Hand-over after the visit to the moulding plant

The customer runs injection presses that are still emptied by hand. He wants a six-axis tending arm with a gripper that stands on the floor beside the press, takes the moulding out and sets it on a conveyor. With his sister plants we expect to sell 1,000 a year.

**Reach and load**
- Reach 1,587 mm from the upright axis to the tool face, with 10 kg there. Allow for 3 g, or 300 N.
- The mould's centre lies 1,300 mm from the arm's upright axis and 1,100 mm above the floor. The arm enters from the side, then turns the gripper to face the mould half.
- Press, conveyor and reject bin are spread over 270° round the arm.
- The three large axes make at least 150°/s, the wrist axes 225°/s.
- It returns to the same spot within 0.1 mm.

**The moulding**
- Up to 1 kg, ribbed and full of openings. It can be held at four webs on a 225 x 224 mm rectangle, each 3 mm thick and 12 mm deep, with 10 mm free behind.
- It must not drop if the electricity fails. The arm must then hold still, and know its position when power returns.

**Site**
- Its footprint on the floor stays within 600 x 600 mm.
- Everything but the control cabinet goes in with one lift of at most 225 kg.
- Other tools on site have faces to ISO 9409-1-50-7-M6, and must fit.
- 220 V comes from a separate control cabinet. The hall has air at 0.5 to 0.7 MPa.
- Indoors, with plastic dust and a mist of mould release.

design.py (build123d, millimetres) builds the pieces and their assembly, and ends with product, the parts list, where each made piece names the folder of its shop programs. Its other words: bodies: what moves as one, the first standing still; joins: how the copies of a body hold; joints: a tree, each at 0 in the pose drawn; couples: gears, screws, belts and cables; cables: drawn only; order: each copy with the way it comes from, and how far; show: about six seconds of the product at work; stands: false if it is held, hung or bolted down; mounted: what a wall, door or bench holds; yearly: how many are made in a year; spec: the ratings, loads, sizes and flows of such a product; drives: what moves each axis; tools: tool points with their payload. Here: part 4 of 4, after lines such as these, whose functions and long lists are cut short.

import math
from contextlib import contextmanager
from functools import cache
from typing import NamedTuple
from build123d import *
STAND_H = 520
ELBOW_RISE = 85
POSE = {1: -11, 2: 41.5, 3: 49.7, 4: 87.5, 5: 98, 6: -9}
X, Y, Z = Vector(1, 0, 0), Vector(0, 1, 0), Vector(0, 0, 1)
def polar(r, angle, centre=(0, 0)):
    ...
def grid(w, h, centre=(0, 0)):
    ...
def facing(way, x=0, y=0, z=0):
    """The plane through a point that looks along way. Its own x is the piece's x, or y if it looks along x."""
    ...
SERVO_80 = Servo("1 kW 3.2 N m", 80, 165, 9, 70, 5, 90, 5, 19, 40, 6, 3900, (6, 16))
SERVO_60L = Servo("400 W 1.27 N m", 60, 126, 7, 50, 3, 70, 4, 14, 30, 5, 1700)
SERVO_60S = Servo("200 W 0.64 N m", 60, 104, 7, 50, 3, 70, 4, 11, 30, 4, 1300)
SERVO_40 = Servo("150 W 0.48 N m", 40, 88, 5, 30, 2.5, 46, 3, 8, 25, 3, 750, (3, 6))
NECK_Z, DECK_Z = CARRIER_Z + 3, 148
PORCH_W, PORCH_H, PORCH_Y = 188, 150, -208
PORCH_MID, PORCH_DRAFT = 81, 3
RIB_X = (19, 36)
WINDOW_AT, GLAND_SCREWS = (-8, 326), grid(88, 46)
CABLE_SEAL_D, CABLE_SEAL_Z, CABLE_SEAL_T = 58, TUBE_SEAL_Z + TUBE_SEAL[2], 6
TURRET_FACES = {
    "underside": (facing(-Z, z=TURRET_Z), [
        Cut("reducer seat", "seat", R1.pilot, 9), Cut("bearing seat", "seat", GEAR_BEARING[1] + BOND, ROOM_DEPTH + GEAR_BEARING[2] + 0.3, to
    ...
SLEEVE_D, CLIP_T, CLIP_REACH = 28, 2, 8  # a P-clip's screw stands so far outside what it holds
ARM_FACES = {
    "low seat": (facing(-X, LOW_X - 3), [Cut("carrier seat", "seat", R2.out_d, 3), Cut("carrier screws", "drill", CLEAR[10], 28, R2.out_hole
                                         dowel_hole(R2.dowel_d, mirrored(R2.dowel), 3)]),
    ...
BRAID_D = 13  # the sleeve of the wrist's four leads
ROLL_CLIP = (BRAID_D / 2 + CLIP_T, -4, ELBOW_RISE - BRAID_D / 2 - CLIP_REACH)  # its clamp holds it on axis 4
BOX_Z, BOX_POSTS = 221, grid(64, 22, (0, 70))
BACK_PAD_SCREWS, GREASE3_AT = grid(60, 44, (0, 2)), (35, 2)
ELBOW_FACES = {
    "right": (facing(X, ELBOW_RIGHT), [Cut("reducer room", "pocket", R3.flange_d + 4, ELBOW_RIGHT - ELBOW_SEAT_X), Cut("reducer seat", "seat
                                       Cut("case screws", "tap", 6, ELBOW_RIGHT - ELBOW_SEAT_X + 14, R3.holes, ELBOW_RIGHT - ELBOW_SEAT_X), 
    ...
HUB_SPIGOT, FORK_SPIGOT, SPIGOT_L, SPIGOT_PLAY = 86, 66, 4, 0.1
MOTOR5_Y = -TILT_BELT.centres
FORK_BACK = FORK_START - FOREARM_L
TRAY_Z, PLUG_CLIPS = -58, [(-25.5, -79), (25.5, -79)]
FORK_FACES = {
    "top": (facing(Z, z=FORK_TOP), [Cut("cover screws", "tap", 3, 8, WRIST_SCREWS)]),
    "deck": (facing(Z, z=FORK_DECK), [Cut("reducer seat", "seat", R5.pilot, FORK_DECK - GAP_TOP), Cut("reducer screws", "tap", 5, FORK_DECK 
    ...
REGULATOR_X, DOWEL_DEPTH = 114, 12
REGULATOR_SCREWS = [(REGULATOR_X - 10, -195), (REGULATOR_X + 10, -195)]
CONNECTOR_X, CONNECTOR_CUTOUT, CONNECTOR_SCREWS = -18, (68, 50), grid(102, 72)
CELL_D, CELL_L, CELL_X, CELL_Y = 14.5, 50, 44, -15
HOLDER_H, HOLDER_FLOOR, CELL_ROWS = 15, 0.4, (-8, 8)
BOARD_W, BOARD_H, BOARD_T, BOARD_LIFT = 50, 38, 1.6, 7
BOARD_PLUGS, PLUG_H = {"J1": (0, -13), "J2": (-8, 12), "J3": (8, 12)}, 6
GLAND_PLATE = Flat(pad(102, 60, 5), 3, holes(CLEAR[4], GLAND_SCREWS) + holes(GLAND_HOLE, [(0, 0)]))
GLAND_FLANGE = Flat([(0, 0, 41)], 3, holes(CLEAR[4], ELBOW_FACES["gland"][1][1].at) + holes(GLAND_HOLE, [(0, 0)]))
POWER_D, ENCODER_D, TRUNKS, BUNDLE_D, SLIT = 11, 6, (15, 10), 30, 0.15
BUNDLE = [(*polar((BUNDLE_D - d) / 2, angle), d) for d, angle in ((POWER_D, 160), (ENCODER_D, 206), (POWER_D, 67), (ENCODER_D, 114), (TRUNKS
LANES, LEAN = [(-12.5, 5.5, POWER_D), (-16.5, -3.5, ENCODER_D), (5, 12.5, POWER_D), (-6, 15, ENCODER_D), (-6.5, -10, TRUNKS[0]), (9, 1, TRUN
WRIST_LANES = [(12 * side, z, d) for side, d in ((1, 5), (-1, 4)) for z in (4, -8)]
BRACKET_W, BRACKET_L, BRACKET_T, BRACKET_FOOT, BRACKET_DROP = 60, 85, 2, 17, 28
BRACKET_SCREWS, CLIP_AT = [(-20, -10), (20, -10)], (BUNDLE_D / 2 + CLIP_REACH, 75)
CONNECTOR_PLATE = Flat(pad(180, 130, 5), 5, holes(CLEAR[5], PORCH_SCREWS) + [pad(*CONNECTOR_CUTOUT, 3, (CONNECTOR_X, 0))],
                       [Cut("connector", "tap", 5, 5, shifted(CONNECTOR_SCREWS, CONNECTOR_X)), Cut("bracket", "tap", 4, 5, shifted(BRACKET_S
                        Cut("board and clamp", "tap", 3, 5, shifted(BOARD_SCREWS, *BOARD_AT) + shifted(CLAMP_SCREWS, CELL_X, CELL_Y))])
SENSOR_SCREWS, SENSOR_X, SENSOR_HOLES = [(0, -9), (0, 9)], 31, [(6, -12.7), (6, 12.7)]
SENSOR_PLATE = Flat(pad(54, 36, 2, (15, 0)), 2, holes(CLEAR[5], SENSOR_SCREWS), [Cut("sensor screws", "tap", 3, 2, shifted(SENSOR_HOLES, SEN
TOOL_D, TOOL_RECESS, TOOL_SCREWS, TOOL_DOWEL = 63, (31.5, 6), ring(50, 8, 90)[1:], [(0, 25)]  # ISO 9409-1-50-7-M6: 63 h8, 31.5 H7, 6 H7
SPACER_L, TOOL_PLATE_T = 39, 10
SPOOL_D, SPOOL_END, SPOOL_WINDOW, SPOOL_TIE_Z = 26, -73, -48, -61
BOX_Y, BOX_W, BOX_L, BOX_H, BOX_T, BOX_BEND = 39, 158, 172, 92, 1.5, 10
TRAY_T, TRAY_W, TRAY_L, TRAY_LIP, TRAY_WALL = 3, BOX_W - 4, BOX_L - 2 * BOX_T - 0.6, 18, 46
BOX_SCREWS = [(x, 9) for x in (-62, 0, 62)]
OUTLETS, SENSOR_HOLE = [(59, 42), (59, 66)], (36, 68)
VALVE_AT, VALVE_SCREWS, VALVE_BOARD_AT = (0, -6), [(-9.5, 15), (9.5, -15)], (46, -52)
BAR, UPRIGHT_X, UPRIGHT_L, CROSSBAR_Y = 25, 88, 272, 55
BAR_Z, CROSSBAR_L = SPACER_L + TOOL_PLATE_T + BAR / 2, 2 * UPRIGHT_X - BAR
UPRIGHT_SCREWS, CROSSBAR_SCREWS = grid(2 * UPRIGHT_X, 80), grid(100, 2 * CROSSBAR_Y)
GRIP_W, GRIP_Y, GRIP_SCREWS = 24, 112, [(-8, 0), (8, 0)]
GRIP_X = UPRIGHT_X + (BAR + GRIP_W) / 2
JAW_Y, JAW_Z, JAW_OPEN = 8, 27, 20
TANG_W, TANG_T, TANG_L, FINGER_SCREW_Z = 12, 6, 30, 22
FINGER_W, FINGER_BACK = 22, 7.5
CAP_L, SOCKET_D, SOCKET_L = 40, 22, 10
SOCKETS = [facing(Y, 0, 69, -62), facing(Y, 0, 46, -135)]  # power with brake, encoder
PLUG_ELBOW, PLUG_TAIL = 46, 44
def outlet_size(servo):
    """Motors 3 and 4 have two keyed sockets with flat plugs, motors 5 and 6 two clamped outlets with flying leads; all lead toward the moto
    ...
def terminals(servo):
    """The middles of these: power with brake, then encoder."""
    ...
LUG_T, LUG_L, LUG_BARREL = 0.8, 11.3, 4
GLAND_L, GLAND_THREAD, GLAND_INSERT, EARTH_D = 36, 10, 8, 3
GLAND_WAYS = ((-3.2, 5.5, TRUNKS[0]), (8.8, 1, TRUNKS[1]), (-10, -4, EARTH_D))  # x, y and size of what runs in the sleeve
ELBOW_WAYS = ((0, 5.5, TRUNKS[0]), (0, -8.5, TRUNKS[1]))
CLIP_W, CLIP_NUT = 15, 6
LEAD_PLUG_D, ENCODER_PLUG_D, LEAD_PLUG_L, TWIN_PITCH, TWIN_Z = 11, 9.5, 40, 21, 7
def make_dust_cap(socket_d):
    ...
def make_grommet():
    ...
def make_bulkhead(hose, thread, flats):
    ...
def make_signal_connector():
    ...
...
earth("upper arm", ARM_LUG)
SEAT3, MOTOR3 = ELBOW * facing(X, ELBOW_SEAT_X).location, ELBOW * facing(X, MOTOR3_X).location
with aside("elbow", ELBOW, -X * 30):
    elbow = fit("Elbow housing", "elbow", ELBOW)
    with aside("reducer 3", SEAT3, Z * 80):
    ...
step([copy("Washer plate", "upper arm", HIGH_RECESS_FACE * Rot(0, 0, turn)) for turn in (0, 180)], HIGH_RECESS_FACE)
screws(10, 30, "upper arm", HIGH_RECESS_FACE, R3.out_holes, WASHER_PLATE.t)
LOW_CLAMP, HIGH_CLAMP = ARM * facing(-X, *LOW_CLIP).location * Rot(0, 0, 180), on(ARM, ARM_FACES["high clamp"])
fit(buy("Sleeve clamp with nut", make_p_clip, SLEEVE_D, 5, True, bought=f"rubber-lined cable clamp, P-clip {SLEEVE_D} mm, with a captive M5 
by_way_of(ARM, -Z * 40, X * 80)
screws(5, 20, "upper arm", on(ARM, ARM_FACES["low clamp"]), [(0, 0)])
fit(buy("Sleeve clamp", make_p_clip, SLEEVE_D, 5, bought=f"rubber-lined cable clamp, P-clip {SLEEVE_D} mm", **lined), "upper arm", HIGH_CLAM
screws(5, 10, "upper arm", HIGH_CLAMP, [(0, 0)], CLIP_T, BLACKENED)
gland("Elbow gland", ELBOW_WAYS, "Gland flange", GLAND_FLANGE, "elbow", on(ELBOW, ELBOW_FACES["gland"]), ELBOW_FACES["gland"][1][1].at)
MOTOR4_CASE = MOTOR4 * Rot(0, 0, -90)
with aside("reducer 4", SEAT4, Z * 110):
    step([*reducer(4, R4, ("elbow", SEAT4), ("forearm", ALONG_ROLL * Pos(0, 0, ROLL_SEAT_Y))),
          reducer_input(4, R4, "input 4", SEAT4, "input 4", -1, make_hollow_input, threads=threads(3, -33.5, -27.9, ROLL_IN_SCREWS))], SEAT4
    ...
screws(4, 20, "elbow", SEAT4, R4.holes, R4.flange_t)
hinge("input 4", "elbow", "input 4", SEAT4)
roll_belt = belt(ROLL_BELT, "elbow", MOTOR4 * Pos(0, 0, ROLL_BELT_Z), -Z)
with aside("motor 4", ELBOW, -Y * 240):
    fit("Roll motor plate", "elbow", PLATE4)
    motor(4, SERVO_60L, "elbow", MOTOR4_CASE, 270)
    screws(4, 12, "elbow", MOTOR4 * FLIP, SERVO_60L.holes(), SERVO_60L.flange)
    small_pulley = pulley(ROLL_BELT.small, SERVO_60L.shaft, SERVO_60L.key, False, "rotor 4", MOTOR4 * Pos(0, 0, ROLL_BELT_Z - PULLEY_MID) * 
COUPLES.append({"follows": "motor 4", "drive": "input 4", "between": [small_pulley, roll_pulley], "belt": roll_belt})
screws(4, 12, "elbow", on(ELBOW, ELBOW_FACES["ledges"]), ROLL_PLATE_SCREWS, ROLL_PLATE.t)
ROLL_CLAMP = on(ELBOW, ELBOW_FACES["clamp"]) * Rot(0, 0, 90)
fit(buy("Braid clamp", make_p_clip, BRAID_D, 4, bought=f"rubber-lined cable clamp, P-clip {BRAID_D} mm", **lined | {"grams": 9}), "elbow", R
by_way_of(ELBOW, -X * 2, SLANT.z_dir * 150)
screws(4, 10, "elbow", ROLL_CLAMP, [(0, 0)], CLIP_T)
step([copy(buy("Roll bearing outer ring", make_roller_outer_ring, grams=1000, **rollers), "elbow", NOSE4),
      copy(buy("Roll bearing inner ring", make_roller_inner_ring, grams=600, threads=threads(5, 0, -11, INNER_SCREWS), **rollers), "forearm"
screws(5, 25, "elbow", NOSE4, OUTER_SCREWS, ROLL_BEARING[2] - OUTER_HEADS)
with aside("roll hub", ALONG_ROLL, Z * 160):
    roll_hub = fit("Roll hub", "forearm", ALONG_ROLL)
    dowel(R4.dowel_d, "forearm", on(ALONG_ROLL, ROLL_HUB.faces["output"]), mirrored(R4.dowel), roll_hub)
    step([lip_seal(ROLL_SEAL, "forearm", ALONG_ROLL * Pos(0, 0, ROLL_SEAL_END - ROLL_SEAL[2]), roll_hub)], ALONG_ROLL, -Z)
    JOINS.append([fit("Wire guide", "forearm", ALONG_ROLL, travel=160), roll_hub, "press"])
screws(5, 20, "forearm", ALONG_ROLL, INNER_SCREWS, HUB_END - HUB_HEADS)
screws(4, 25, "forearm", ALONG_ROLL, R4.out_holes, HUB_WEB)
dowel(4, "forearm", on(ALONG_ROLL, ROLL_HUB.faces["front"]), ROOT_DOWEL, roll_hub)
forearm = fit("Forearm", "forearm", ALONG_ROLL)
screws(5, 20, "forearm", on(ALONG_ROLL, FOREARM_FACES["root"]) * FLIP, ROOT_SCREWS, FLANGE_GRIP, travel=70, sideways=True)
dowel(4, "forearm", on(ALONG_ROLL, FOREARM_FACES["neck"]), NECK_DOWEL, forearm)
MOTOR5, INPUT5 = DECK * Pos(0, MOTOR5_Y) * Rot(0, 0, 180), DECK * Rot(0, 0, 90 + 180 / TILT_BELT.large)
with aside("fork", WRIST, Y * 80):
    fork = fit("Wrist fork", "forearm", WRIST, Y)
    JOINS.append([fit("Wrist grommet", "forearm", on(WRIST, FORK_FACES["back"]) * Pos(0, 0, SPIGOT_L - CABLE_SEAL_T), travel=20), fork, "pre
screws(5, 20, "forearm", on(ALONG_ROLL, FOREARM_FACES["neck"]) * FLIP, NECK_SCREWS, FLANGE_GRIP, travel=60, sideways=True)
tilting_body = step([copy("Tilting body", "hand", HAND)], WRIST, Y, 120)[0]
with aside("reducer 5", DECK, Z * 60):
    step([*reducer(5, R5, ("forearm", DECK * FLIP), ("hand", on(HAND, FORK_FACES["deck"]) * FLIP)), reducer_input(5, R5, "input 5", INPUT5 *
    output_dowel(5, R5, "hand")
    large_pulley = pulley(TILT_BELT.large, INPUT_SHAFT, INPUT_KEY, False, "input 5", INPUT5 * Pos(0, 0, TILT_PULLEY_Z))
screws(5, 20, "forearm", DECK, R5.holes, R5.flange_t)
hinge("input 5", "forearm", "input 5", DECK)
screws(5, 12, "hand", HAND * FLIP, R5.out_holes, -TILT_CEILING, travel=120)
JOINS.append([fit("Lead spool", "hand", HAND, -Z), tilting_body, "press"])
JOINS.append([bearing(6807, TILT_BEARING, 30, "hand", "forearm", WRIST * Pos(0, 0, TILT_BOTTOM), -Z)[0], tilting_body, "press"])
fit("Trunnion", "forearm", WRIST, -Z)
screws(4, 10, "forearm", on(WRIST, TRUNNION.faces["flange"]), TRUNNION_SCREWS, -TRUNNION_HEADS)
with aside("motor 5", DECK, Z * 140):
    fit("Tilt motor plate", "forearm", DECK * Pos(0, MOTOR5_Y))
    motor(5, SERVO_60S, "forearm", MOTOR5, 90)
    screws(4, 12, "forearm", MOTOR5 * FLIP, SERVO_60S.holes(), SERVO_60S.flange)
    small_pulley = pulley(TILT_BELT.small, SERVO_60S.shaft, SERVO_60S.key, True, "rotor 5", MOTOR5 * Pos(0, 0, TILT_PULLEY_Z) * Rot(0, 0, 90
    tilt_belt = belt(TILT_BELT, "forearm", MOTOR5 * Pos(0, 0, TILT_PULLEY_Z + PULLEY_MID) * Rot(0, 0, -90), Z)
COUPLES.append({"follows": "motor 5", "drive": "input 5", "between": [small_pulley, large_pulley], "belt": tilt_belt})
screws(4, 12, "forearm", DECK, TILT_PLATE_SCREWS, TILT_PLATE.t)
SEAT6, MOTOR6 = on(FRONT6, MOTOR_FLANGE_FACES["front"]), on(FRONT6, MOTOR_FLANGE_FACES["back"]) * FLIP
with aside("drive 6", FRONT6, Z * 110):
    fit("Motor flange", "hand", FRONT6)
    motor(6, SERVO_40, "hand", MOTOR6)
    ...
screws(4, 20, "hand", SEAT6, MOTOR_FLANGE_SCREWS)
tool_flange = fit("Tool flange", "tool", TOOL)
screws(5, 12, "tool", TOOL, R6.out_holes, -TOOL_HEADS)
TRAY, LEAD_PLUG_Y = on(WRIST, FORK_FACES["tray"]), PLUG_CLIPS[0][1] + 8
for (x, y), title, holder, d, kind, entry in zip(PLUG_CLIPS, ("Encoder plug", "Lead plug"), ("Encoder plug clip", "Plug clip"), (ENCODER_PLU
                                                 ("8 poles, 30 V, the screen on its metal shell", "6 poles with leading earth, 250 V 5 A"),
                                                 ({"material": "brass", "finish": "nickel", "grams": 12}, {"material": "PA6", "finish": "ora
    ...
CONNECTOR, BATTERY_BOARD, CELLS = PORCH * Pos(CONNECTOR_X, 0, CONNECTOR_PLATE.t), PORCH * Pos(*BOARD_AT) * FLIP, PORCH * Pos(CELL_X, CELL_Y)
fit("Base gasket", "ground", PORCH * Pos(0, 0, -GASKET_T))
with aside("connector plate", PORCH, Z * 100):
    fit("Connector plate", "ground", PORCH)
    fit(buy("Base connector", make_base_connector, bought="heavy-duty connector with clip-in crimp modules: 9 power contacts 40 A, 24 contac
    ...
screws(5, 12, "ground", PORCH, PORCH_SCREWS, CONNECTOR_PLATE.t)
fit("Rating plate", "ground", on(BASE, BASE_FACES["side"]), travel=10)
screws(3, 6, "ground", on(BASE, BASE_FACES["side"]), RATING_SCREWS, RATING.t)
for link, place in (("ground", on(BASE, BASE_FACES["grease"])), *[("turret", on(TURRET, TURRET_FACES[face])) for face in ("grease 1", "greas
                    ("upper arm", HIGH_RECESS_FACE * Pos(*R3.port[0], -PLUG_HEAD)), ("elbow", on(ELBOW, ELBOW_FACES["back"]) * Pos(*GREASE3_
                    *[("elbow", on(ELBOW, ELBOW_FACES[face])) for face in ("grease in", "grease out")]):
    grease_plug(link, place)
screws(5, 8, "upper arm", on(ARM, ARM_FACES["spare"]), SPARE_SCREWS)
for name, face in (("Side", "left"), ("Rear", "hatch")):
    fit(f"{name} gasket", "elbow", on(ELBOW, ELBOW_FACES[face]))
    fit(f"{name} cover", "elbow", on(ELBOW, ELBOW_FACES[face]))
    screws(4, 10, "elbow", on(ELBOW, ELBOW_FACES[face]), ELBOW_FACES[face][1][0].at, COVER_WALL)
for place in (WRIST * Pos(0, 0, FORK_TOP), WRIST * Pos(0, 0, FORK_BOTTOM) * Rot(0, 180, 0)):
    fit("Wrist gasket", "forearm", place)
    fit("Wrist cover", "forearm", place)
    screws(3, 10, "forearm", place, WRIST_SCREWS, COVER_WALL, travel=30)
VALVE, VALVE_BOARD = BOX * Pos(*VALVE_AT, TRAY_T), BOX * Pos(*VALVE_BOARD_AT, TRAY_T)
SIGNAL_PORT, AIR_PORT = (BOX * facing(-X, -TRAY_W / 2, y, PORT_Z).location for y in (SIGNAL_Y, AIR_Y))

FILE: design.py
with aside("valve tray", BOX, Z * 60):
    fit("Box tray", "elbow", BOX)
    fit(buy("Grommet", make_grommet, bought="cable grommet for a 3 mm lead, hole 8", material="rubber", finish="black rubber", grams=0.4), "elbow", BOX * Pos(*SENSOR_HOLE), travel=10)
    through_wall(buy("Signal connector", make_signal_connector, bought="circular connector, 8 pins 24 V 5 A, panel socket M20x1 with plug", material="zinc", finish="nickel", grams=60,
                     threads=threads(20, 0, -12, male=True, pitch=1)), 20, 24, "elbow", SIGNAL_PORT, TRAY_T)
    for place, bore, thread, flats in ((AIR_PORT, 8, 16, 19), *[(BOX * Pos(*at) * FLIP, 6, 14, 17) for at in OUTLETS]):
        through_wall(buy(f"Air bulkhead {bore}", make_bulkhead, bore, thread, flats, bought=f"push-in bulkhead union for {bore} mm hose, M{thread}x1", material="brass", finish="nickel", grams=3 * bore,
                         threads=threads(thread, 0, -14, male=True, pitch=1)), thread, flats, "elbow", place, TRAY_T)
    fit(buy("Valve", make_valve, bought="solenoid valve 5/2, 24 V 2.5 W, spring return, with push-in fittings and exhaust silencers", material="aluminium", finish="aluminium", grams=120), "elbow", VALVE)
    screws(3, 25, "elbow", VALVE, VALVE_SCREWS, VALVE_H)
    board("Valve board", "elbow", VALVE_BOARD)

screws(6, 12, "elbow", on(ELBOW, ELBOW_FACES["top"]), BOX_POSTS, TRAY_T)
BOX_ENDS = [BOX * Rot(0, 0, turn) * facing(-Y, y=BOX_T - BOX_L / 2).location for turn in (0, 180)]
with aside("hood", BOX, Z * 100):
    hood = fit("Box hood", "elbow", BOX)
    JOINS += [[fit("Box end", "elbow", place), hood, "weld"] for place in BOX_ENDS]  # TIG
for place in BOX_ENDS:
    screws(3, 6, "elbow", place, BOX_SCREWS, BOX_T)
DUST_CAP = (-TRAY_W / 2 + 4, -72, -26)
fit(buy("Dust cap", make_dust_cap, 20, bought="dust cap of the panel socket, on its cord", material="PA6", finish="black plastic", grams=3), "elbow", BOX * facing(X, *DUST_CAP).offset(-2).location, -Z, 30)
REGULATOR = BASE * Pos(REGULATOR_X, REGULATOR_Y)
regulator = {"bought": "air regulator G1/4, 0.5 to 0.7 MPa, with gauge and bracket", "material": "aluminium"}
step([copy(buy("Regulator", make_regulator, finish=BLACK, grams=220, threads=threads(13.16, 18, 8, plane=facing(X, z=REGULATOR_Z), pitch=1.337), **regulator), "ground", REGULATOR),
      copy(buy("Regulator dial", make_dial, finish="white plastic", grams=3, **regulator), "ground", REGULATOR * facing(-Y, 0, -44, REGULATOR_Z).location)], BASE, -Y)
screws(5, 10, "ground", BASE, REGULATOR_SCREWS, 2)
fit(buy("Air coupler", make_coupler, bought="quick coupler G1/4", material="brass", finish="brass", grams=90, threads=threads(13.16, 0, -9, male=True, pitch=1.337)), "ground", REGULATOR * facing(X, 18, 0, REGULATOR_Z).location)
TIES = [on(ARM, ARM_FACES["tie 1"]), on(ARM, ARM_FACES["tie 2"]), on(ELBOW, ELBOW_FACES["back"]) * Pos(0, BACK_PAD_SCREWS[0][1]), on(WRIST, FORK_FACES["tie"])]
for link, place, span in zip(("upper arm", "upper arm", "elbow", "forearm"), TIES, (48, 48, 60, 48)):
    hose_tie(link, place, span)

# gripper
GRIPPERS = [TOOL * Pos(x, y, BAR_Z) * Rot(0, 0, 180 * (y < 0)) for x, y in grid(2 * GRIP_X, 2 * GRIP_Y)]
SENSOR = TOOL * Pos(-UPRIGHT_X, 0, BAR_Z + BAR / 2)
SENSOR_SEAT = SENSOR * Pos(SENSOR_X, 0, SENSOR_PLATE.t)
diamond_pin(6, "tool", TOOL, TOOL_DOWEL, tool_flange)
dowel(6, "tool", TOOL * Pos(0, 0, SPACER_L), TOOL_DOWEL, fit("Tool spacer", "tool", TOOL))
with aside("gripper", TOOL, Z * 120):
    fit("Tool plate", "tool", TOOL * Pos(0, 0, SPACER_L))
    for side in (1, -1):
        with aside(f"crossbar {side}", TOOL, Z * 40):
            bar = TOOL * Pos(0, side * CROSSBAR_Y, BAR_Z) * Rot(0, 0, 90)
            fit("Crossbar", "tool", bar * Rot(90, 0, 0))
            slot_nuts(bar * FLIP * Pos(0, 0, BAR / 2), [(0, x) for x, _ in CROSSBAR_SCREWS[:2]])
        with aside(f"upright {side}", TOOL, Z * 40):
            bar = TOOL * Pos(side * UPRIGHT_X, 0, BAR_Z)
            fit("Upright", "tool", bar * Rot(90, 0, 0))
            slot_nuts(bar * FLIP * Pos(0, 0, BAR / 2), [(0, y) for _, y in UPRIGHT_SCREWS[1:3]])
            slot_nuts(bar * Rot(0, 90 * side, 0) * Pos(0, 0, BAR / 2), [(0, end * (GRIP_Y + y)) for y, _ in GRIP_SCREWS for end in (1, -1)])
            if side < 0:
                slot_nuts(SENSOR, SENSOR_SCREWS)
    screws(5, 16, "tool", TOOL * FLIP, UPRIGHT_SCREWS + CROSSBAR_SCREWS, -SPACER_L)
    with aside("sensor", SENSOR, Z * 40):
        fit("Sensor plate", "tool", SENSOR)
        fit(buy("Part sensor", make_sensor, bought="flat diffuse photoelectric sensor, narrow beam, 100 mm, 24 V PNP", material="PBT-GF30", finish="black plastic", grams=12), "tool", SENSOR_SEAT, travel=20)
        screws(3, 12, "tool", SENSOR_SEAT, SENSOR_HOLES, SENSOR_BODY[2])
    screws(5, 8, "tool", SENSOR, SENSOR_SCREWS, SENSOR_PLATE.t)
    for k, place in enumerate(GRIPPERS, 1):
        unit = {"bought": "pneumatic angular gripper, air cylinder bore 20, double acting, 0.7 N m a jaw at 0.5 MPa, with a built-in closing spring: 0.3 N m a jaw when shut, 0.4 when open"}
        jaws = {f"jaw {k}{letter}": place * Rot(0, 0, turn) * Pos(0, JAW_Y, JAW_Z) for letter, turn in (("a", 0), ("b", 180))}
        outward = TOOL * facing(X if k in (1, 4) else -X, y=GRIP_Y if k < 3 else -GRIP_Y, z=BAR_Z).location
        with aside(f"gripper {k}", outward, Z * 40):
            head = copy(buy("Gripper head", make_gripper_head, material="stainless steel", finish="stainless steel", grams=90, **unit), "tool", place)
            buy("Gripper jaw", make_gripper_jaw, material="steel", finish=BRIGHT, grams=20, threads=threads(3, TANG_T / 2, -TANG_T / 2, plane=facing(Y, z=FINGER_SCREW_Z)), **unit)
            levers = [copy("Gripper jaw", name, jaw) for name, jaw in jaws.items()]
            step([head, copy(buy("Gripper cylinder", make_gripper_cylinder, material="aluminium", finish="#4a555c paint", grams=90, **unit), "tool", place), *levers], place)
            for lever, (name, jaw) in zip(levers, jaws.items()):
                fit("Finger", name, jaw)
                screws(3, 10, name, jaw * facing(Y, z=FINGER_SCREW_Z).location, [(0, 0)], FINGER_BACK)
                hinge(name, "tool", name, jaw, -X, range=[0, JAW_OPEN])
                # one piston moves both jaws, and one valve all four grippers; each jaw is listed with its own share of the air's torque, without the spring
                DRIVES.append({"joint": name, "by": [head, lever], "rated": 0.7, "peak": 0.9, "speed": 200})
        screws(5, 30, "tool", outward, GRIP_SCREWS, GRIP_X + GRIP_W / 2)
screws(6, 60, "tool", TOOL, TOOL_SCREWS, SPACER_L + TOOL_PLATE_T)
SPLITTERS = {line: TOOL * Pos(14 * line + BRANCH_PITCH / 2, 104, 90) * Rot(0, 0, -90) * FLIP for line in (1, -1)}
BRANCHES = {(side, line): TOOL * Plane((72 * side, 62 * line, 100), x_dir=side * X, z_dir=-side * line * Z).location for side, line in grid(2, 2)}
buy("Y fitting", make_y_fitting, bought="push-in Y fitting for 6 mm hose", material="PA6", finish="black plastic", grams=5)
step([copy("Y fitting", "tool", place) for place in (*SPLITTERS.values(), *BRANCHES.values())], TOOL)

# ---------------------------------------------------------------- cables and hoses
CABLES, LEAD_BLACK, LEAD_GREY, LEAD_EARTH, HOSE_BLUE = [], "black rubber", "#8f9194 plastic", "#8db600 plastic", "#1672dc plastic"
TIE_D = 1.6


def via(body, frame):
    """Points of a cable on one link: (x, y, z), or (x, y, z, direction)."""
    return lambda *spots: [[body, point(frame, spot[:3]), *[way(frame, along) for along in spot[3:]]] for spot in spots]


def cable(d, finish, route):
    """Where no direction is given, it runs evenly between its neighbours. Gives the direction at each point."""
    spots = [Vector(stop[1]) for stop in route]
    legs = [Vector(), *[(b - a).normalized() for a, b in zip(spots, spots[1:])], Vector()]
    CABLES.append({"d": d, "finish": finish, "through": [stop if len(stop) == 3 else [*stop, way(Pos(), legs[k] + legs[k + 1])] for k, stop in enumerate(route)]})
    return {tuple(at): along for _, at, along in CABLES[-1]["through"]}


def socket(body, face, name, along):
    return via(body, face)((*BOARD_PLUGS[name], BOARD_LIFT + BOARD_T + PLUG_H, along))


def terminal(body, place, servo, k):
    x, y, z = terminals(servo)[k]
    return via(body, place)((x, y, z - outlet_size(servo)[2] / 2, Z))


in_base, in_turret, in_arm, in_elbow = via("ground", BASE), via("turret", TURRET), via("upper arm", ARM), via("elbow", ELBOW)
in_box, in_wrist, in_tool = via("elbow", BOX), via("forearm", WRIST), via("tool", TOOL)


# The harness is made and tested on the bench. Its connector modules go down the tube one by one and clip into their frame; its small plugs pass the open glands;
# the slit grommet and inserts then go round it. From the clamp behind the connector it lies in a free turn round the bell, so that 0.8 m share the twist of axis 1
# (205 degrees a metre, in cable rated for 360), and the plate comes out far enough to change the cells
CLIP_MID = Vector(CONNECTOR_X, PORCH_Y + CLIP_AT[1], PORCH_MID - BRACKET_DROP + BRACKET_T + CLIP_T + BUNDLE_D / 2)
BELL_LOOP = [(CLIP_MID - Y * 8, Y), (CLIP_MID + Y * 8, Y), ((-52, -62, 62), (-0.8, 0.6, -0.25)),
             *[((*polar(88, angle), z), (*polar(1, angle - 90), rise)) for angle, z, rise in ((180, 42, -0.2), (120, 28, -0.1), (60, 23, 0), (0, 23, 0))],
             ((50, -62, 36), (-0.9, -0.3, 0.4)), ((2, -35, 85), (-0.25, 0.8, 0.62)), ((0, 0, DECK_Z), Z)]


def abreast(line, x, y):
    """One lead of a bundle whose middle follows line; x, y is its place at the line's end."""
    across, spots = X, []
    for at, along in line[::-1]:
        along = Vector(along).normalized()
        across = (across - along * across.dot(along)).normalized()
        spots.insert(0, (*(Vector(at) + across * x + along.cross(across) * y), along))
    return spots


def up_the_tube(x, y):
    spots = abreast(BELL_LOOP, x, y)
    return in_base((spots[0][0], PORCH_Y - CONNECTOR_PLATE.t + INSERT_L, spots[0][2] + 4, Y), *spots)


def in_clamp(body, place, d, along):
    """Through a P-clip; along is 1 or -1, with its y or against it."""
    return via(body, place)(*[(-d / 2 - CLIP_REACH, along * end * CLIP_W / 2, d / 2 + CLIP_T, along * Y) for end in (-1, 1)])


def nylon_tie(body, place, r, spread):
    """Round two circles of radius r, spread to either side along x."""
    cable(TIE_D, "black nylon", via(body, place)(*[(*polar(r + TIE_D / 2, angle, (side * spread, 0)), 0, (*polar(1, angle + 90), 0))
                                                   for side, angle in ((1, -90), (1, 0), (1, 90), (-1, 90), (-1, 180), (-1, 270), (1, 270))]))


def in_gland(body, face, flat, lane, *heights, along=Z):
    return via(body, face)(*[(*lane[:2], flat.t + h, along) for h in heights])


# power with brake, and encoder, of motors 1 and 2
GROMMET_Z = CABLE_SEAL_Z + CABLE_SEAL_T / 2
for plug, (x, y, d), lane, loop in zip(PLUGS, BUNDLE, LANES, (
        [(-14, -6, 333), (-6, -37, 350), (-1, -72, 343), (-20, -104, 322), (-84, -114, 311)], [(-27, -12, 345), (-25, -28, 388), (-24, -52, 398), (-32, -79, 388), (-59, -91, 384)],
        [(9, 7, 331), (-6, 1, 376), (-25, 17, 392), (-39, 42, 385), (-38, 85, 318)], [(-16, 26, 342), (-24, 45, 361), (-37, 69, 360), (-66, 76, 346), (-105, 83, 332)])):
    cable(d, LEAD_BLACK, up_the_tube(x, y) + in_turret((*lane[:2], GROMMET_Z, Z), *loop) + via("turret", plug)((PLUG_TAIL, 0, PLUG_ELBOW, -X)))
# the power and encoder trunks of axes 3 to 6, and their wrap-round sleeve through the upper arm
TURRET_GLAND, ELBOW_GLAND = ("turret", on(TURRET, TURRET_FACES["rib"]), GLAND_PLATE), ("elbow", on(ELBOW, ELBOW_FACES["gland"]), GLAND_FLANGE)
for (x, y, d), lane, way_in, way_out in zip(BUNDLE[4:], LANES[4:], GLAND_WAYS, ELBOW_WAYS):
    bend = RIB_X[1] + GLAND_PLATE.t - lane[0]
    cable(d, LEAD_BLACK, up_the_tube(x, y) + in_turret((*lane[:2], WINDOW_AT[1] + way_in[1] - bend, Z)) + in_gland(*TURRET_GLAND, way_in, 0, GLAND_INSERT))
    cable(d, LEAD_BLACK, in_gland(*ELBOW_GLAND, way_out, GLAND_INSERT, -GLAND_THREAD, along=-Z))
# The sleeve is limp cloth. Over their axes' ranges its lower and upper loops bend on 66 and 51 mm at the least: 8 and 6 diameters of the thickest lead in them.
LOW_LOOP = in_turret((170, 44, 300)) + in_arm((190, -80, -74), (174, -20, -27))
sleeve = cable(SLEEVE_D, "black fabric", in_gland(*TURRET_GLAND, (0, 0), GLAND_INSERT, GLAND_L) + LOW_LOOP + in_clamp("upper arm", LOW_CLAMP, SLEEVE_D, 1)
               + in_arm((146, -6, 200), (149, 0, 320), (142, 0, 440), (130, -2, 515)) + in_clamp("upper arm", HIGH_CLAMP, SLEEVE_D, 1) + in_arm((145, 9, 611))
               + in_elbow((211, 46, 58), (213, 62, 95), (189, 64, 124)) + in_gland(*ELBOW_GLAND, (0, 0), GLAND_L, GLAND_INSERT, along=-Z))
# Behind the elbow's gland, which grips them, the trunks' lacing ends; each lead keeps its own screen and PUR sheath up to its motor. Power with brake comes first, then encoder.
BRAID_Y, BRAID_END = ROLL_CLIP[1] - CLIP_W / 2, FORK_BACK - 50
cable(BRAID_D, "black fabric", in_clamp("elbow", ROLL_CLAMP, BRAID_D, -1) + in_wrist((0, BRAID_END, 0, Y)))
PLUG_Z, PLUG_BACK = TRAY_Z - TWIN_Z, LEAD_PLUG_Y - LEAD_PLUG_L
PLUG5_X, PLUG6_X = (PLUG_CLIPS[1][0] + side * TWIN_PITCH / 2 for side in (1, -1))
TO_MOTOR3 = [(30, 65, 116), (-17, 56, 102), (-50, 32, 103), (-95, 5, 68)], [(40, 64, 104), (5, 54, 97), (-54, 35, 84), (-82, 13, 55)]
TO_MOTOR4 = [(46, 33, 141), (33, -19, 125), (16, -23, 111), (2, -7, 105)], [(42, 36, 131), (20, 10, 111), (1, 11, 117)]
TO_BRAID = [(55, 35, 145), (44, 34, 135)], [(61, 42, 131), (55, 6, 124)]
BRAID_LOOP = [((50, -6, 116), (-0.15, -1, -0.35)), ((26, -38, 97), (-1, 0, -0.5)), ((0, BRAID_Y, ELBOW_RISE), Y)]
# The flying leads of motor 6 pass the trunnion inside the spool and are tied to it, so nothing moves at the motor. From there they lie one above the other in a flat spiral
# like a clock's spring, which takes the 230 degrees of axis 5 by bending alone: it is 440 mm long, needs 400 wound up, and has room for 480 let out.
SPOOL_R = SPOOL_D / 2 + 2.6
SPIRAL = [(18 + angle / 40, angle) for angle in range(900, 360, -60)] + [(24, 360)]
TO_SPOOL = [(-5, 20, -68), (15, 15, -72), (17, -5, -64), (-3, -6.3, -44)], [(-7, 16, -72), (9, 14, -72), (14, -2, -62), (2, -4, -42)]
for k, (side, sizes, height) in enumerate(((1, (8, 7, 5, 5), SPOOL_TIE_Z - 3.5), (-1, (4, 4, 4, 4), SPOOL_TIE_Z - 8))):
    *middle, trunk = ELBOW_WAYS[k]
    fan = [in_gland(*ELBOW_GLAND, polar((trunk - d) / 2, angle, middle), -GLAND_THREAD, along=-Z) for d, angle in zip(sizes, (0, 180, 98, -98))]
    cable(sizes[0], LEAD_BLACK, fan[0] + in_elbow(*TO_MOTOR3[k]) + terminal("elbow", MOTOR3, SERVO_80, k))
    cable(sizes[1], LEAD_BLACK, fan[1] + in_elbow(*TO_MOTOR4[k]) + terminal("elbow", MOTOR4_CASE, SERVO_60L, 1 - k))
    neck = []
    for start, bend, z, (lane_x, lane_z, d) in zip(fan[2:], TO_BRAID[k], (2.6, -2.6), WRIST_LANES[2 * k:]):
        cable(d, LEAD_BLACK, start + in_elbow(bend, *abreast(BRAID_LOOP, z, -2.3 * side)))
        neck.append(in_wrist((2.3 * side, BRAID_END, z, Y), *[(lane_x, FORK_BACK - SPIGOT_L + y, lane_z, Y) for y in (0, CABLE_SEAL_T)]))
    cable(sizes[2], LEAD_BLACK, neck[0] + in_wrist((27 * side, MOTOR5_Y - 29, -12), (35 * side, MOTOR5_Y - 10, -44, (0, 0.2, -1)), (PLUG5_X * side, PLUG_BACK, PLUG_Z, Y)))
    cable(sizes[3], LEAD_BLACK, neck[1] + in_wrist((13 * side, MOTOR5_Y - 36, -32, -Z), (13 * side, MOTOR5_Y - 36, -44, -Z), (PLUG6_X * side, MOTOR5_Y - 15, PLUG_Z, Y), (PLUG6_X * side, PLUG_BACK, PLUG_Z, Y)))
    # the flying leads of motors 5 and 6
    cable(sizes[2], LEAD_BLACK, in_wrist((PLUG5_X * side, LEAD_PLUG_Y, PLUG_Z, Y), (19.3 * side, LEAD_PLUG_Y + 17, PLUG_Z - 4 * side, -X * side), (2.6 * side, LEAD_PLUG_Y, PLUG_Z, -Y), (4 * side, MOTOR5_Y - 14, PLUG_Z, -Y),
                                         (5 * side, MOTOR5_Y - 34, -45, Z)) + terminal("forearm", MOTOR5, SERVO_60S, k))
    cable(sizes[3], LEAD_BLACK, in_wrist((PLUG6_X * side, LEAD_PLUG_Y, PLUG_Z, Y), (15 * side - 6, -49, height + 1.5, (-0.6, 0.8, -0.06)), *[(*polar(r, angle), height) for r, angle in SPIRAL])
          + via("hand", HAND)((-SPOOL_R, 0, height, Y), *TO_SPOOL[k]) + terminal("hand", MOTOR6, SERVO_40, k))
nylon_tie("hand", HAND * Plane((1 - SPOOL_R, 0, SPOOL_TIE_Z - 6.5), x_dir=Z, z_dir=Y).location, 4, 2)
# protective earth of the two castings that carry no motor: the base from the connector, the upper arm from the turret, by a lead that leaves the sleeve's seam in the lower hub
cable(EARTH_D, LEAD_EARTH, via("ground", CONNECTOR)((0, 19, -INSERT_L, -Z)) + in_base((10, -120, 112), (38, -66, 130), (30, -43, DECK_Z - 6)) + via("ground", BASE_LUG)((LUG_L, 0, LUG_BARREL / 2 + 1, -X)))
cable(EARTH_D, LEAD_EARTH, via("turret", TURRET_LUG)((LUG_L, 0, LUG_BARREL / 2 + 1, X)) + in_turret((12, -23, 338, -Z)) + in_gland(*TURRET_GLAND, GLAND_WAYS[2], 3 - GLAND_THREAD, GLAND_L) + LOW_LOOP
      + in_arm((140, -2, 30), (116, 6, 32)) + via("upper arm", ARM_LUG)((LUG_L, 0, LUG_BARREL / 2, -X)))
# encoder backup
for name, side in (("J2", -1), ("J3", 1)):
    cable(2, "red plastic", via("ground", CELLS)((side * (CELL_L / 2 + 1), 0, HOLDER_H, Z), (side * 16, -20, 36)) + socket("ground", BATTERY_BOARD, name, -Z))
cable(2, "red plastic", socket("ground", BATTERY_BOARD, "J1", Z) + via("ground", CONNECTOR)((45, 26, -42), (28, 18, -INSERT_L, Z)))
# to the cabinet: power, encoders, and the air supply
for (x, y), side in zip(HOOD_GLANDS, (-1, 1)):
    s = side * (CABINET_D / 2 + 0.5)
    cable(CABINET_D, LEAD_BLACK, via("ground", CONNECTOR)((x, y, HOOD_L - 8, Z), (x, y, HOOD_L + 26, Z))
          + in_base((s - 40, -376, 20), (s - 50, -366, -70), (s - 40, -280, -160), (s - 10, -140, -260), (s + 30, 0, 26 - STAND_H), (s + 60, 130, 10 - STAND_H, Y)))
cable(12, HOSE_BLUE, via("ground", REGULATOR)((72, 0, REGULATOR_Z, X)) + in_base((248, -205, -44), (216, -110, -104), (130, -40, -220), (-20, 40, 25 - STAND_H), (-130, 90, 7 - STAND_H, -X)))
PAIR_OFF = 4.2


def dress(side):
    """Hose and signal cable, tied side by side from the base to the elbow."""
    s = PAIR_OFF * side
    tied = [via(body, tie)((s, -6, 5.5, Y), (s, 6, 5.5, Y)) for body, tie in zip(("upper arm", "upper arm", "elbow"), TIES)]
    return (in_base((-58 - s, -345, 74), (-14 - s, -250, 150), (84, -228, 238 + s)) + in_turret((-55, -200, 312 + s), (-89 - s, -140, 370), (-55, -100, 402 + s), (92, -82, 351 + s), (184 + s, 0, 272 - s), (212, 71 + s, 327 - s))
            + in_arm((200, s - 22, 20)) + tied[0] + in_arm((192, s - 5, 205), (192, s - 23, 340)) + tied[1] + in_arm((175, s - 16, 540), (175, 0.7 * s - 63, 609 + 0.7 * s))
            + in_elbow((165, -100, s - 63), (72, -180, s - 128), (7 - s, -120, -53)) + tied[2] + in_elbow((-30 - s, -118, 84), (-95, -108, 134 - s)))


hose = cable(8, HOSE_BLUE, via("ground", REGULATOR)((-34, 0, REGULATOR_Z, -X)) + in_base((0, -262, -22), (-70, -322, 0)) + dress(1) + in_elbow((-160, -10, 195), (-140, 33, 242)) + via("elbow", AIR_PORT)((0, 0, 14, -Z), (0, 0, -14, -Z))
             + via("elbow", VALVE)((-VALVE_PORT_X, 0, VALVE_H / 2, X)))
# the tool's own cable comes from the cabinet's I/O module, up the pedestal and round the base
cable(8, LEAD_GREY, in_base((110, 130, 5 - STAND_H, -Y), (160, 70, 130 - STAND_H), (224, 120, -200), (226, 150, -10), (190, 176, 56), (140, 140, 66), (150, 70, 62), (168, -10, 62), (166, -94, 62),
                            (140, -170, 60), (80, -256, 56), (2, -328, 28), (-44, -346, 30)) + dress(-1)
      + in_elbow((-170, -50, 185), (-182, -22, 228)) + via("elbow", SIGNAL_PORT)((0, 0, 62, -Z)))
# ties bind hose and cable at each main bend
for k in (2, 3, 5, 6, 13, 17, 19, 20, 24):
    (link, blue), (_, grey) = dress(1)[k], dress(-1)[k]
    along, across = Vector(hose[tuple(blue)]), Vector(blue) - Vector(grey)
    nylon_tie(link, Plane(Vector(grey) + across / 2, x_dir=along.cross(across).cross(along), z_dir=along).location, 4, PAIR_OFF)
cable(TIE_D, "black nylon", via("elbow", SIGNAL_PORT)((-13, 14, 3)) + in_box((-BOX_W / 2 - 1, DUST_CAP[1] + 2, -2), (*DUST_CAP[:2], DUST_CAP[2] + 12, -Z)))
for frame, cap in zip((MOTOR1, MOTOR2), SOCKET_CAPS):
    cable(TIE_D, "black nylon", via("turret", frame * SOCKETS[1].location)((14.5, 14.5, 1.5, Z)) + via("turret", cap)((SOCKET_D / 2 + 2, 0, 2, -X)))
link, at = LOW_LOOP[0]
nylon_tie(link, Plane(at, z_dir=sleeve[tuple(at)]).location, SLEEVE_D / 2, 0.5)
cable(TIE_D, "black nylon", in_turret((179, 32, 300, -Z), (182, 24, 256), (182, 14, 220)))  # its tail

# in the valve box
cable(4, LEAD_GREY, via("elbow", SIGNAL_PORT)((0, 0, -12, -Z)) + in_box((16, -60, 46, X)) + socket("elbow", VALVE_BOARD, "J1", -Z))
cable(2, "red plastic", socket("elbow", VALVE_BOARD, "J2", Z) + in_box((19, -44, 36, -X)) + via("elbow", VALVE)((0, -42, 20, -Z)))


def along_forearm(across, up):
    """From under the valve box, past the fork's tie, round to the gripper."""
    return (in_wrist((66 + up, -520, 100 + across), (80 + up, -440, 34 + across), (62 + up, -311, across - 40), (64 + up, -217, across - 46), (66 + up, -150, across - 14))
            + via("forearm", TIES[3])((across, 6, 3.5 + up, -Y), (across, -6, 3.5 + up, -Y)) + in_wrist((66 + up, 18, across), (72 + up, 125 + across, -72), (46, 118 + across, -160 - up), (-50, 104 + across, -140 - up)) + in_tool((44 + across, 146 + up, 0)))


sensor_lead = cable(3, LEAD_BLACK, socket("elbow", VALVE_BOARD, "J3", Z) + in_box((36, 0, 60), (36, 56, 40), (*SENSOR_HOLE, 8, -Z), (*SENSOR_HOLE, -4, -Z), (62, 92, -40)) + along_forearm(0, 4.5)
                    + in_tool((-30, 150, 56), (-78, 104, 80), (-84, 66, 80), (-62, 40, 81)) + via("tool", SENSOR_SEAT)((0, SENSOR_BODY[1] / 2, SENSOR_BODY[2] / 2, -Y)))
for k in (2, 4, 7, 8, 9):
    (link, middle), (_, beside), (_, lead) = (along_forearm(*offset)[k] for offset in ((0, 1.5), (1, 1.5), (0, 4.5)))
    along, across = Vector(sensor_lead[tuple(lead)]), Vector(beside) - Vector(middle)
    nylon_tie(link, Plane(middle, x_dir=along.cross(across).cross(along), z_dir=along).location, 4.6, 2.4)
# one hose opens the grippers and one shuts them; each divides to the two uprights, and again to their two cylinders
for outlet, line, port in zip(OUTLETS, (1, -1), GRIP_PORTS):
    feed = (via("elbow", VALVE)((VALVE_PORT_X, 7 * line, VALVE_H / 2, X)) + in_box((52 - 6 * line, 6 + 3 * line, 30), (outlet[0], outlet[1] - 20, 50 - 4 * line, Y), (*outlet, 16, -Z), (*outlet, -14, -Z), (outlet[0] + 10, outlet[1] + 22, -52))
            + along_forearm(3.4 * line, 0) + in_tool((14 * line, 150, 62)))
    for side, lane in ((1, 0), (-1, BRANCH_PITCH)):
        first, second = via("tool", SPLITTERS[line]), via("tool", BRANCHES[side, line])
        start = feed + first((-BRANCH_L / 2, 0, 0, X)) if lane == 0 else []
        loop = in_tool((4 * side - 6, -36, 92), (5 * side - 26, -46, 128), (5 * side - 28, 14, 146), (16 * side - 6, 56, 122)) if line > 0 else in_tool((4 * side - 22, 44, 122), (5 * side - 30, -8, 136), (16 * side - 6, -58, 120))
        ports = {end: in_tool((side * (148 + 8 * (end != line)), end * GRIP_Y, BAR_Z + port + 8), (side * (GRIP_X + 5), end * (GRIP_Y + 25), BAR_Z + port, -side * X)) for end in (1, -1)}
        cable(6, HOSE_BLUE, start + first((BRANCH_L / 2, lane, 0, X)) + loop + second((-BRANCH_L / 2, 0, 0, X), (BRANCH_L / 2, 0, 0, X)) + in_tool((side * 138, line * 80, 72)) + ports[line])
        cable(6, HOSE_BLUE, second((BRANCH_L / 2, BRANCH_PITCH, 0, X)) + in_tool((side * (148 + 5 * line), line * 10, 74)) + ports[-line])


def copies(piece):
    maker, sizes = MAKERS[piece]
    part = maker(*sizes)
    return [place * part for place in PLACES[piece]]


if __name__ == "__main__":
    assembly = Compound(children=[
        *copies("Stand foot"),  # Stand foot
        *copies("Stand leg"),  # Stand leg
        *copies("Stand rail"),  # Stand rail
        *copies("Stand top"),  # Stand top
        *copies("Floor anchor"),  # Floor anchor
        *copies("Dowel 8x30"),  # Dowel 8x30
        *copies("Turret"),  # Turret
        *copies("Lip seal 50"),  # Lip seal 50
        *copies("Reducer 1 case"),  # Reducer 1 case
        *copies("Reducer 1 output"),  # Reducer 1 output
        *copies("Reducer 1 input"),  # Reducer 1 input
        *copies("Diamond pin 8"),  # Diamond pin 8
        *copies("O-ring 179"),  # O-ring 179
        *copies("Centre gear"),  # Centre gear
        *copies("Screw M5x20"),  # Screw M5x20
        *copies("Bearing 6812 outer ring"),  # Bearing 6812 outer ring
        *copies("Bearing 6812 inner ring"),  # Bearing 6812 inner ring
        *copies("Screw M8x60"),  # Screw M8x60
        *copies("Stop pin"),  # Stop pin
        *copies("Stop sleeve"),  # Stop sleeve
        *copies("Screw M8x90"),  # Screw M8x90
        *copies("Base"),  # Base
        *copies("Cable tube"),  # Cable tube
        *copies("O-ring 68"),  # O-ring 68
        *copies("O-ring 12"),  # O-ring 12
        *copies("Screw M10x35"),  # Screw M10x35
        *copies("Earth lug"),  # Earth lug
        *copies("Spring washer M5"),  # Spring washer M5
        *copies("Screw M5x10"),  # Screw M5x10
        *copies("Washer M16"),  # Washer M16
        *copies("Screw M16x45"),  # Screw M16x45
        *copies("Cable grommet"),  # Cable grommet
        *copies("Grommet keeper"),  # Grommet keeper
        *copies("Screw M4x8"),  # Screw M4x8
        *copies("Motor 1.8 kW"),  # Motor 1.8 kW
        *copies("Motor 1.8 kW rotor"),  # Motor 1.8 kW rotor
        *copies("O-ring 95"),  # O-ring 95
        *copies("Pinion"),  # Pinion
        *copies("Shaft end washer"),  # Shaft end washer
        *copies("Screw M6x16"),  # Screw M6x16
        *copies("Screw M8x25"),  # Screw M8x25
        *copies("Reducer 2 case"),  # Reducer 2 case
        *copies("Reducer 2 output"),  # Reducer 2 output
        *copies("O-ring 187"),  # O-ring 187
        *copies("Screw M8x35"),  # Screw M8x35
        *copies("Reducer 2 input"),  # Reducer 2 input
        *copies("Screw M6x30"),  # Screw M6x30
        *copies("Motor plug"),  # Motor plug
        *copies("Socket cap"),  # Socket cap
        *copies("Buffer"),  # Buffer
        *copies("Screw M5x12"),  # Screw M5x12
        *copies("Gland plate"),  # Gland plate
        *copies("Sleeve gland"),  # Sleeve gland
        *copies("Lock nut M40"),  # Lock nut M40
        *copies("Screw M4x10"),  # Screw M4x10
        *copies("Upper arm"),  # Upper arm
        *copies("Washer M10"),  # Washer M10
        *copies("Elbow housing"),  # Elbow housing
        *copies("Reducer 3 case"),  # Reducer 3 case
        *copies("Reducer 3 output"),  # Reducer 3 output
        *copies("Diamond pin 6"),  # Diamond pin 6
        *copies("Dowel 6x12"),  # Dowel 6x12
        *copies("O-ring 131"),  # O-ring 131
        *copies("Motor 1 kW"),  # Motor 1 kW
        *copies("Motor 1 kW rotor"),  # Motor 1 kW rotor
        *copies("O-ring 70"),  # O-ring 70
        *copies("Reducer 3 input"),  # Reducer 3 input
        *copies("Washer plate"),  # Washer plate
        *copies("Screw M10x30"),  # Screw M10x30
        *copies("Gland flange"),  # Gland flange
        *copies("Elbow gland"),  # Elbow gland
        *copies("Reducer 4 case"),  # Reducer 4 case
        *copies("Reducer 4 output"),  # Reducer 4 output
        *copies("Reducer 4 input"),  # Reducer 4 input
        *copies("Dowel 4x8"),  # Dowel 4x8
        *copies("Roll pulley"),  # Roll pulley
        *copies("Pulley flange"),  # Pulley flange
        *copies("Screw M3x40"),  # Screw M3x40
        *copies("Screw M4x20"),  # Screw M4x20
        *copies("Belt 89"),  # Belt 89
        *copies("Roll motor plate"),  # Roll motor plate
        *copies("Motor 400 W"),  # Motor 400 W
        *copies("Motor 400 W rotor"),  # Motor 400 W rotor
        *copies("Screw M4x12"),  # Screw M4x12
        *copies("Pulley 34"),  # Pulley 34
        *copies("Set screw"),  # Set screw
        *copies("Roll bearing outer ring"),  # Roll bearing outer ring
        *copies("Roll bearing inner ring"),  # Roll bearing inner ring
        *copies("Screw M5x25"),  # Screw M5x25
        *copies("Roll hub"),  # Roll hub
        *copies("Lip seal 35"),  # Lip seal 35
        *copies("O-ring 87"),  # O-ring 87
        *copies("Screw M4x25"),  # Screw M4x25
        *copies("Wire guide"),  # Wire guide
        *copies("Forearm"),  # Forearm
        *copies("Wrist fork"),  # Wrist fork
        *copies("Tilting body"),  # Tilting body
        *copies("Reducer 5 case"),  # Reducer 5 case
        *copies("Reducer 5 output"),  # Reducer 5 output
        *copies("Reducer 5 input"),  # Reducer 5 input
        *copies("Pulley 40"),  # Pulley 40
        *copies("Bearing 6807 outer ring"),  # Bearing 6807 outer ring
        *copies("Bearing 6807 inner ring"),  # Bearing 6807 inner ring
        *copies("Trunnion"),  # Trunnion
        *copies("Tilt motor plate"),  # Tilt motor plate
        *copies("Motor 200 W"),  # Motor 200 W
        *copies("Motor 200 W rotor"),  # Motor 200 W rotor
        *copies("Pulley 30"),  # Pulley 30
        *copies("Belt 117"),  # Belt 117
        *copies("Motor flange"),  # Motor flange
        *copies("Motor 150 W"),  # Motor 150 W
        *copies("Motor 150 W rotor"),  # Motor 150 W rotor
        *copies("Screw M3x10"),  # Screw M3x10
        *copies("Reducer 6 input"),  # Reducer 6 input
        *copies("Reducer 6 case"),  # Reducer 6 case
        *copies("Reducer 6 output"),  # Reducer 6 output
        *copies("Dowel 3x8"),  # Dowel 3x8
        *copies("Screw M4x6"),  # Screw M4x6
        *copies("Tool flange"),  # Tool flange
        *copies("Plug clip"),  # Plug clip
        *copies("Lead plug A"),  # Lead plug A
        *copies("Lead plug B"),  # Lead plug B
        *copies("Encoder plug clip"),  # Encoder plug clip
        *copies("Encoder plug A"),  # Encoder plug A
        *copies("Encoder plug B"),  # Encoder plug B
        *copies("Lead spool"),  # Lead spool
        *copies("Wrist grommet"),  # Wrist grommet
        *copies("Braid clamp"),  # Braid clamp
        *copies("Sleeve clamp"),  # Sleeve clamp
        *copies("Sleeve clamp with nut"),  # Sleeve clamp with nut
        *copies("Base gasket"),  # Base gasket
        *copies("Connector plate"),  # Connector plate
        *copies("Base connector"),  # Base connector
        *copies("Hood gland"),  # Hood gland
        *copies("Harness bracket"),  # Harness bracket
        *copies("Harness clip"),  # Harness clip
        *copies("Spacer 7"),  # Spacer 7
        *copies("Battery board"),  # Battery board
        *copies("Screw M3x12"),  # Screw M3x12
        *copies("Cell holder"),  # Cell holder
        *copies("Encoder cell"),  # Encoder cell
        *copies("Spacer 15"),  # Spacer 15
        *copies("Battery clamp"),  # Battery clamp
        *copies("Screw M3x20"),  # Screw M3x20
        *copies("Rating plate"),  # Rating plate
        *copies("Screw M3x6"),  # Screw M3x6
        *copies("Grease plug"),  # Grease plug
        *copies("Screw M5x8"),  # Screw M5x8
        *copies("Side gasket"),  # Side gasket
        *copies("Side cover"),  # Side cover
        *copies("Rear gasket"),  # Rear gasket
        *copies("Rear cover"),  # Rear cover
        *copies("Wrist gasket"),  # Wrist gasket
        *copies("Wrist cover"),  # Wrist cover
        *copies("Box tray"),  # Box tray
        *copies("Grommet"),  # Grommet
        *copies("Signal connector"),  # Signal connector
        *copies("Lock nut M20"),  # Lock nut M20
        *copies("Air bulkhead 8"),  # Air bulkhead 8
        *copies("Lock nut M16"),  # Lock nut M16
        *copies("Air bulkhead 6"),  # Air bulkhead 6
        *copies("Lock nut M14"),  # Lock nut M14
        *copies("Valve"),  # Valve
        *copies("Screw M3x25"),  # Screw M3x25
        *copies("Valve board"),  # Valve board
        *copies("Screw M6x12"),  # Screw M6x12
        *copies("Box hood"),  # Box hood
        *copies("Box end"),  # Box end
        *copies("Dust cap"),  # Dust cap
        *copies("Regulator"),  # Regulator
        *copies("Regulator dial"),  # Regulator dial
        *copies("Air coupler"),  # Air coupler
        *copies("Hose tie 48"),  # Hose tie 48
        *copies("Washer M8"),  # Washer M8
        *copies("Screw M8x12"),  # Screw M8x12
        *copies("Hose tie 60"),  # Hose tie 60
        *copies("Tool spacer"),  # Tool spacer
        *copies("Tool plate"),  # Tool plate
        *copies("Crossbar"),  # Crossbar
        *copies("Slot nut"),  # Slot nut
        *copies("Upright"),  # Upright
        *copies("Screw M5x16"),  # Screw M5x16
        *copies("Sensor plate"),  # Sensor plate
        *copies("Part sensor"),  # Part sensor
        *copies("Gripper head"),  # Gripper head
        *copies("Gripper jaw"),  # Gripper jaw
        *copies("Gripper cylinder"),  # Gripper cylinder
        *copies("Finger"),  # Finger
        *copies("Screw M5x30"),  # Screw M5x30
        *copies("Screw M6x60"),  # Screw M6x60
        *copies("Y fitting"),  # Y fitting
    ])

JAWS = [joint["name"] for joint in JOINTS if joint["name"].startswith("jaw")]
ARM_GRAMS, STAND_GRAMS, GRIPPER_GRAMS = 152000, 47000, 3000  # pedestal and gripper are estimates
product = {
    "name": "Six-axis injection moulding tending arm", "yearly": 1000,
    "pieces": PIECES, "bodies": BODIES, "joins": JOINS, "joints": JOINTS, "couples": COUPLES, "drives": DRIVES,
    "tools": [{"on": tool_flange, "at": point(TOOL), "payload_kg": 10}],
    # Rails, all from the cabinet (220 V, 5.06 kVA) through the base connector; it holds their breakers and fuses, and its two-channel stop circuit cuts the drives and drops the brakes.
    #   Motor power, 220 V from six servo drives, at 14 A/mm2 at most at the peak, which is three times the rated current.
    #     Axes 1 and 2: 7 A (21 A), 1.5 mm2, each by its own 11 mm lead. Axis 3: 4.5 A (13.5 A), 1 mm2. These nine phases take the 40 A contacts.
    #     Axis 4: 2.8 A (8.4 A), 0.75 mm2. Axes 5 and 6: 1.6 and 1.2 A (4.8 and 3.6 A), 0.34 mm2. Their nine phases and the twelve brake cores take the 10 A contacts.
    #     Axes 3 to 6 have screened leads of 8, 7, 5 and 5 mm, laced into the 15 mm power trunk as far as the elbow's gland; those of 5 and 6 go on through the braid to coded plugs in the fork.
    #   Brakes, 24 V 3 A from the brake relay board: two cores of 0.34 mm2 in each power lead.
    #   Earth: the connector's frame, a core in each motor's power lead (so turret, elbow, fork and tilting body), and leads of 1.5 mm2 to the lugs on base and upper arm.
    #   Encoders, 5 V 1 A and RS-485 from the drives: by screened leads of 6 mm (1, 2), and four of 4 mm laced into the encoder trunk (3 to 6).
    #   Encoder backup, 3.6 V 0.3 mA: two cells, each with its fuse and diode on the battery board, lead to the encoder contacts of the base connector.
    #   Tool, 24 V 0.2 A from the I/O module, past the base connector: grey cable, signal connector, valve board, valve coil (one output) and part sensor (one input).
    #   Air, 0.5 to 0.7 MPa: coupler, regulator, blue hose, valve, two hoses, Y fittings, four gripper cylinders.
    "cables": CABLES,
    "order": STEPS[0],
    "show": [
        {"move": {"axis 1": 8, "axis 2": -38, "axis 3": -36, "axis 5": -8, **dict.fromkeys(JAWS, JAW_OPEN)}, "seconds": 1.3},  # into the open mould
        {"move": dict.fromkeys(JAWS, 0), "seconds": 0.3},  # grip
        {"move": {"axis 1": 0, "axis 2": 0, "axis 3": 0, "axis 5": 0}, "seconds": 1},  # withdraw
        {"move": {"axis 1": 110, "axis 2": -55, "axis 3": -35, "axis 4": -POSE[4], "axis 5": -36, "axis 6": 90}, "seconds": 1.6},  # over the conveyor, face down
        {"move": dict.fromkeys(JAWS, JAW_OPEN), "seconds": 0.3},  # let go
        {"move": {**{f"axis {n}": 0 for n in POSE}, **dict.fromkeys(JAWS, 0)}, "seconds": 1.5}],
    "stands": False, "mounted": feet + anchors,
    "spec": {"grams": ARM_GRAMS + STAND_GRAMS + GRIPPER_GRAMS, "mates": [[tool_flange, "PCD 50"]], "volts": 220,
             "loads": [{"on": tool_flange, "newtons": 300, "way": [0, 0, -1], "at": point(TOOL)}]}}  # 10 kg at 3 g
